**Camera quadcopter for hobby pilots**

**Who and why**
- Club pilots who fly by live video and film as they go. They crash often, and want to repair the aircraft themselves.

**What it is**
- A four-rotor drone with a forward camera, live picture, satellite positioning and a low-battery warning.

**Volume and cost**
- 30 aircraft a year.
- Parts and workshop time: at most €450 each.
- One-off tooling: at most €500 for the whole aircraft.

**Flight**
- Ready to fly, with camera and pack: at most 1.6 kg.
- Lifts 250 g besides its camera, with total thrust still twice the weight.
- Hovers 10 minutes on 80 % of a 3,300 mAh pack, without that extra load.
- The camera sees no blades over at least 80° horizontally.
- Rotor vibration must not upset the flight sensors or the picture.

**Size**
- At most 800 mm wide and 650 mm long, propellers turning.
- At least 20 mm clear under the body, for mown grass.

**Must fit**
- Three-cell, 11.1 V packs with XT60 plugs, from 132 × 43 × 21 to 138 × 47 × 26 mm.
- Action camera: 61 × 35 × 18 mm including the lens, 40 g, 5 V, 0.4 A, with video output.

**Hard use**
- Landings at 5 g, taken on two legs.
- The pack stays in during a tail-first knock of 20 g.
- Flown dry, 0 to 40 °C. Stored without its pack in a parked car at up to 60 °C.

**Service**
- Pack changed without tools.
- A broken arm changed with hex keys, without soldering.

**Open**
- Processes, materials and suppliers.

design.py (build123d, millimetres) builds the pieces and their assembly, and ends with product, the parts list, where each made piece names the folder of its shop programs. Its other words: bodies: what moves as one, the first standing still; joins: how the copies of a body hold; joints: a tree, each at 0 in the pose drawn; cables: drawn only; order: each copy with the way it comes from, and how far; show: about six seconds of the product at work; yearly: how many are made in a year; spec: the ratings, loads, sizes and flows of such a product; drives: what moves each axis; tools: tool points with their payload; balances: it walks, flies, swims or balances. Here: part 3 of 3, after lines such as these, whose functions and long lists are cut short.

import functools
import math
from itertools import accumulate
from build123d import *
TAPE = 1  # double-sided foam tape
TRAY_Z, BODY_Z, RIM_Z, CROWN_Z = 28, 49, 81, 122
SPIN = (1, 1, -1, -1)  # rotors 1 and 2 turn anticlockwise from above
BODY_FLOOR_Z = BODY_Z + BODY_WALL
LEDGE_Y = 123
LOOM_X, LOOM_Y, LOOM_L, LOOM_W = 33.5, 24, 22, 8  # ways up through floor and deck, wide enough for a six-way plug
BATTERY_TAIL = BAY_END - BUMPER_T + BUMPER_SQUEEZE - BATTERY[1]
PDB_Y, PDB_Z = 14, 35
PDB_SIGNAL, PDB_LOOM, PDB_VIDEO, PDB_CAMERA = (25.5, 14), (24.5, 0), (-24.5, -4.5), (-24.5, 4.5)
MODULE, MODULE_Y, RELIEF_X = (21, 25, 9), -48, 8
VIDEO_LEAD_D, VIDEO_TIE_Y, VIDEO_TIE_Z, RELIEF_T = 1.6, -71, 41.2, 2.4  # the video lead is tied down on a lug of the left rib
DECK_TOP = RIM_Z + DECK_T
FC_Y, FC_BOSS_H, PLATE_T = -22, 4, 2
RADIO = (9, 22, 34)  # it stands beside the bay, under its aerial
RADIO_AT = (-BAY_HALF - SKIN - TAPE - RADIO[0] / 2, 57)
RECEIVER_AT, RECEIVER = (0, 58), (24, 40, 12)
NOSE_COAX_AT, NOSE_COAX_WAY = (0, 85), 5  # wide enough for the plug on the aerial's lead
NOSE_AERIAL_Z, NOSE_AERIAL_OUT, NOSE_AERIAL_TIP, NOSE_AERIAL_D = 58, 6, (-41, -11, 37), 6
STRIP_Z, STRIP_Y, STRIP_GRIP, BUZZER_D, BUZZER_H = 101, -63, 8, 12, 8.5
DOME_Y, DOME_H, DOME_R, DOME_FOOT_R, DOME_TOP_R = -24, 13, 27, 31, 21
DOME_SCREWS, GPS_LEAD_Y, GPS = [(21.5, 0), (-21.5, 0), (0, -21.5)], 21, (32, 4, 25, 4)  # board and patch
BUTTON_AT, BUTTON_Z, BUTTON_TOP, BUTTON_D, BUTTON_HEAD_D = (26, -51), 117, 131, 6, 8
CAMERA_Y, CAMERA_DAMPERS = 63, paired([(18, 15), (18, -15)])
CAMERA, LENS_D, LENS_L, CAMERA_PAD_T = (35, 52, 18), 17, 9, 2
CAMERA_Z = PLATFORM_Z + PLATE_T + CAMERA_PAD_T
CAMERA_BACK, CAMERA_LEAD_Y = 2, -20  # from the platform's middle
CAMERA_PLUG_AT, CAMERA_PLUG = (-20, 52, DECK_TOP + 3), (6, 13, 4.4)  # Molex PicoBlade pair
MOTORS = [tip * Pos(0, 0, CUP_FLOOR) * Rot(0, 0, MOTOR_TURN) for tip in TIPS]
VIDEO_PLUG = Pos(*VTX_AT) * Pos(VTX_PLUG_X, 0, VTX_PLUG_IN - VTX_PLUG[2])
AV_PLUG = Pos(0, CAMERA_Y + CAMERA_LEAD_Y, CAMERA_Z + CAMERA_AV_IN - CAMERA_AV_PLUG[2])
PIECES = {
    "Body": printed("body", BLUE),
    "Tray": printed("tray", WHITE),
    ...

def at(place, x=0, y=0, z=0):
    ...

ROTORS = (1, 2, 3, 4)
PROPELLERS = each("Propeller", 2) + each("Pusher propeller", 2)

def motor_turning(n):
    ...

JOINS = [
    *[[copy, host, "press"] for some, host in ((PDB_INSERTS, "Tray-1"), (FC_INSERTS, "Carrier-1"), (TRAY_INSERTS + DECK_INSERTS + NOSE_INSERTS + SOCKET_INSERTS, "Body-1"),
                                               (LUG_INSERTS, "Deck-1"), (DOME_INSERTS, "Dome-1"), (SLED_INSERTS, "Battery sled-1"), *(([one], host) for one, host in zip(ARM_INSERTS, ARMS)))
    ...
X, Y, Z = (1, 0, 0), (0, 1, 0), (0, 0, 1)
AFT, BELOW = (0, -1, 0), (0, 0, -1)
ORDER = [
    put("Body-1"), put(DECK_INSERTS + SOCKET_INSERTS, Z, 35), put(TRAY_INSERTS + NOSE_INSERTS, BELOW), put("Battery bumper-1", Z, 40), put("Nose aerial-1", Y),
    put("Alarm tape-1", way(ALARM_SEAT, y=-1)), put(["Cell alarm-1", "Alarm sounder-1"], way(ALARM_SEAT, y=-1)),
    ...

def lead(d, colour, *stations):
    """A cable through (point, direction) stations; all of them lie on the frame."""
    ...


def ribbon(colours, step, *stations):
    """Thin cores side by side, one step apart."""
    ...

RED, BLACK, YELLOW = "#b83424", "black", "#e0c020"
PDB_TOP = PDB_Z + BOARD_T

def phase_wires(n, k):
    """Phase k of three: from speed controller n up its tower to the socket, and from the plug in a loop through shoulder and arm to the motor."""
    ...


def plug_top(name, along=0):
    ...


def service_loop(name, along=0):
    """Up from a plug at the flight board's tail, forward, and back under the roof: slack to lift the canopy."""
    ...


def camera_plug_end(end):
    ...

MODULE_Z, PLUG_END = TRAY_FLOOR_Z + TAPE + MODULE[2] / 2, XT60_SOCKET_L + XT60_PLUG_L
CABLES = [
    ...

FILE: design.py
    *[wire for n in ROTORS for k in (-1, 0, 1) for wire in phase_wires(n, k)],
    lead(2.4, RED, plug_top("power"), ((-12, 9.5, 114.5), (-0.5, 1, 0)), ((-22, 19, 106), (-0.5, 0.4, -1)), ((-LOOM_X + 1, LOOM_Y - 1.5, DECK_TOP + 2), BELOW), ((-LOOM_X + 1, LOOM_Y - 1.5, BODY_Z + 2), BELOW),
         ((-LOOM_X + 1, LOOM_Y - 10, 43), AFT), ((-26, -4, 41.5), (0.7, -1, 0)), ((-10, -24, 41), (0.4, -1, -0.1)), ((-8, MODULE_Y + MODULE[1] / 2, MODULE_Z + 2), AFT)),
    lead(2.4, "white", plug_top("motors"), ((12, 9.5, 114.5), (0.5, 1, 0)), ((22, 19, 106), (0.5, 0.4, -1)), ((LOOM_X, LOOM_Y, DECK_TOP + 2), BELOW), ((LOOM_X, LOOM_Y, BODY_Z), BELOW),
         ((PDB_LOOM[0], PDB_Y + PDB_LOOM[1], PDB_TOP + 1.2), (-1, -1, -0.3))),
    lead(2, BLACK, plug_top("satellite", -2), ((4, -39.5, 113), Y), ((4.5, 3, 112), Y), ((7, 26, 113), Y), ((0.5, 32.5, 113.5), (-1, 0, 0)), ((-6, 26, 114), AFT),
         ((-5, 6, 113), AFT), ((-3.5, DOME_Y + GPS_LEAD_Y + 1, CROWN_Z - 1.5), (0.3, -0.2, 1)), ((1, DOME_Y + GPS[0] / 2, CROWN_Z + TAPE + 3), (0.5, -1, 0.3))),
    *ribbon((RED, "white", YELLOW, BLACK), (1, 0, 0), plug_top("radio"), ((-21, -8, 112), (0.1, 1, 0)), ((-23, 24, 112), (-0.2, 1, -0.2)), ((RADIO_AT[0] + 1, 50, BODY_FLOOR_Z + RADIO[2]), BELOW)),
    *ribbon((RED, "white", BLACK), (1.25, 0, 0), plug_top("receiver"), ((-22, -24, 111), (0.5, 1, 0)), ((-5, -10, 111), (0.8, 1, 0)), ((0, 6, 109.5), (0, 1, -0.3)), ((RECEIVER_AT[0], RECEIVER_AT[1] - RECEIVER[1] / 2, DECK_TOP + 7), Y)),
    *ribbon((RED, BLACK), (1, 0, 0), *service_loop("buzzer"), ((-6, -50, 114), (0.3, -1, -0.8)), ((-1, -54, 107), BELOW), ((0, STRIP_Y + PLATE_T + 2, STRIP_Z + 2), AFT)),
    *ribbon(("white", BLACK), (1.5, 0, 0), *service_loop("satellite", 6), ((18, -41, 113), (0.7, -1, -0.7)), ((25, -47, 108), (0.3, -1, 0)), ((*BUTTON_AT, BUTTON_Z - 5), Z)),
    lead(1.8, BLACK, (at(AV_PLUG), BELOW), ((0, CAMERA_Y + CAMERA_LEAD_Y, 117), BELOW), ((-8, 53, 108), (-0.7, 1, 0)), ((-19, 69, 104), (-0.1, 1, -0.3)),
         ((-20, 76, 94), BELOW), ((-20, 68, CAMERA_PLUG_AT[2]), AFT), camera_plug_end(1), camera_plug_end(-1), ((-28, 33, 90), (-0.7, -1, 0)), ((-LOOM_X, LOOM_Y + 2.5, DECK_TOP), BELOW),
         ((-LOOM_X, LOOM_Y + 2.5, BODY_Z), BELOW), ((PDB_CAMERA[0], PDB_Y + PDB_CAMERA[1], PDB_TOP + 0.9), (1, -0.8, -0.3))),
    lead(VIDEO_LEAD_D, "#4a3c30", ((PDB_VIDEO[0], PDB_Y + PDB_VIDEO[1], PDB_TOP + 0.8), (0, -1, 0.5)), ((-21, -4, 46), (0.5, -1, 0.2)), ((-RELIEF_X, -40, 45), AFT),
         *[((-RELIEF_X, VIDEO_TIE_Y + y, VIDEO_TIE_Z + VIDEO_LEAD_D / 2), AFT) for y in (5, -5)],
         ((-9, -85, 40), (-0.1, -1, -0.5)), ((-6, -92, 37.5), (1, -0.3, 0)), ((0, -90, 42), (0.3, 0.4, 1)), (at(VIDEO_PLUG), Z)),
    lead(1.2, "grey", ((RECEIVER_AT[0], RECEIVER_AT[1] + RECEIVER[1] / 2, DECK_TOP + 7), Y), ((*NOSE_COAX_AT, DECK_TOP), BELOW), ((0, 98, NOSE_AERIAL_Z), Y), ((0, LEDGE_Y - 5, NOSE_AERIAL_Z), Y)),
]

product = {
    "name": "FPV quadcopter",
    "yearly": 30,
    "pieces": PIECES,
    "bodies": {"frame": ["Body-1"],
               **{f"rotor {n}": [*motor_turning(n), PROPELLERS[n - 1], f"Propeller washer-{n}", f"Propeller nut-{n}"] for n in ROTORS}},
    "joins": JOINS,
    "joints": [{"name": f"rotor {n}", "type": "hinge", "on": "frame", "moves": f"rotor {n}", "at": at(MOTORS[n - 1]), "axis": list(Z)} for n in ROTORS],
    # 920 rpm a volt is 0.0104 N m an ampere: 10 A steady, 15 A peak; 8,000 rpm under the propeller's load
    "drives": [{"joint": f"rotor {n}", "by": [f"Motor stator-{n}", f"Motor bell-{n}"], "rated": 0.1, "peak": 0.15, "speed": 48000} for n in ROTORS],
    "tools": [{"on": "Camera platform-1", "at": [0, CAMERA_Y, CAMERA_Z + CAMERA[2] / 2], "payload_kg": 0.25}],  # what it lifts besides its camera at twice thrust to weight
    "balances": True,
    "cables": CABLES,
    "order": ORDER,
    "show": [*[{"move": {f"rotor {n}": 360 * SPIN[n - 1]}, "seconds": 0.5} for n in ROTORS],
             {"move": {f"rotor {n}": 900 * SPIN[n - 1] for n in ROTORS}, "seconds": 1},
             {"move": {f"rotor {n}": 3960 * SPIN[n - 1] for n in ROTORS}, "seconds": 3, "steady": True}],
    "spec": {"grams": 1410,
             "volts": 11.1, "watts": 670,
             "loads": [{"on": f"Motor base-{n}", "newtons": 8.3, "way": list(Z), "at": at(MOTORS[n - 1])} for n in ROTORS]  # full thrust
             + [{"on": "Battery sled-1", "newtons": 60, "way": list(AFT), "at": [0, BATTERY_TAIL, 60]}]},  # the pack in a tail-first knock of 20 g
}
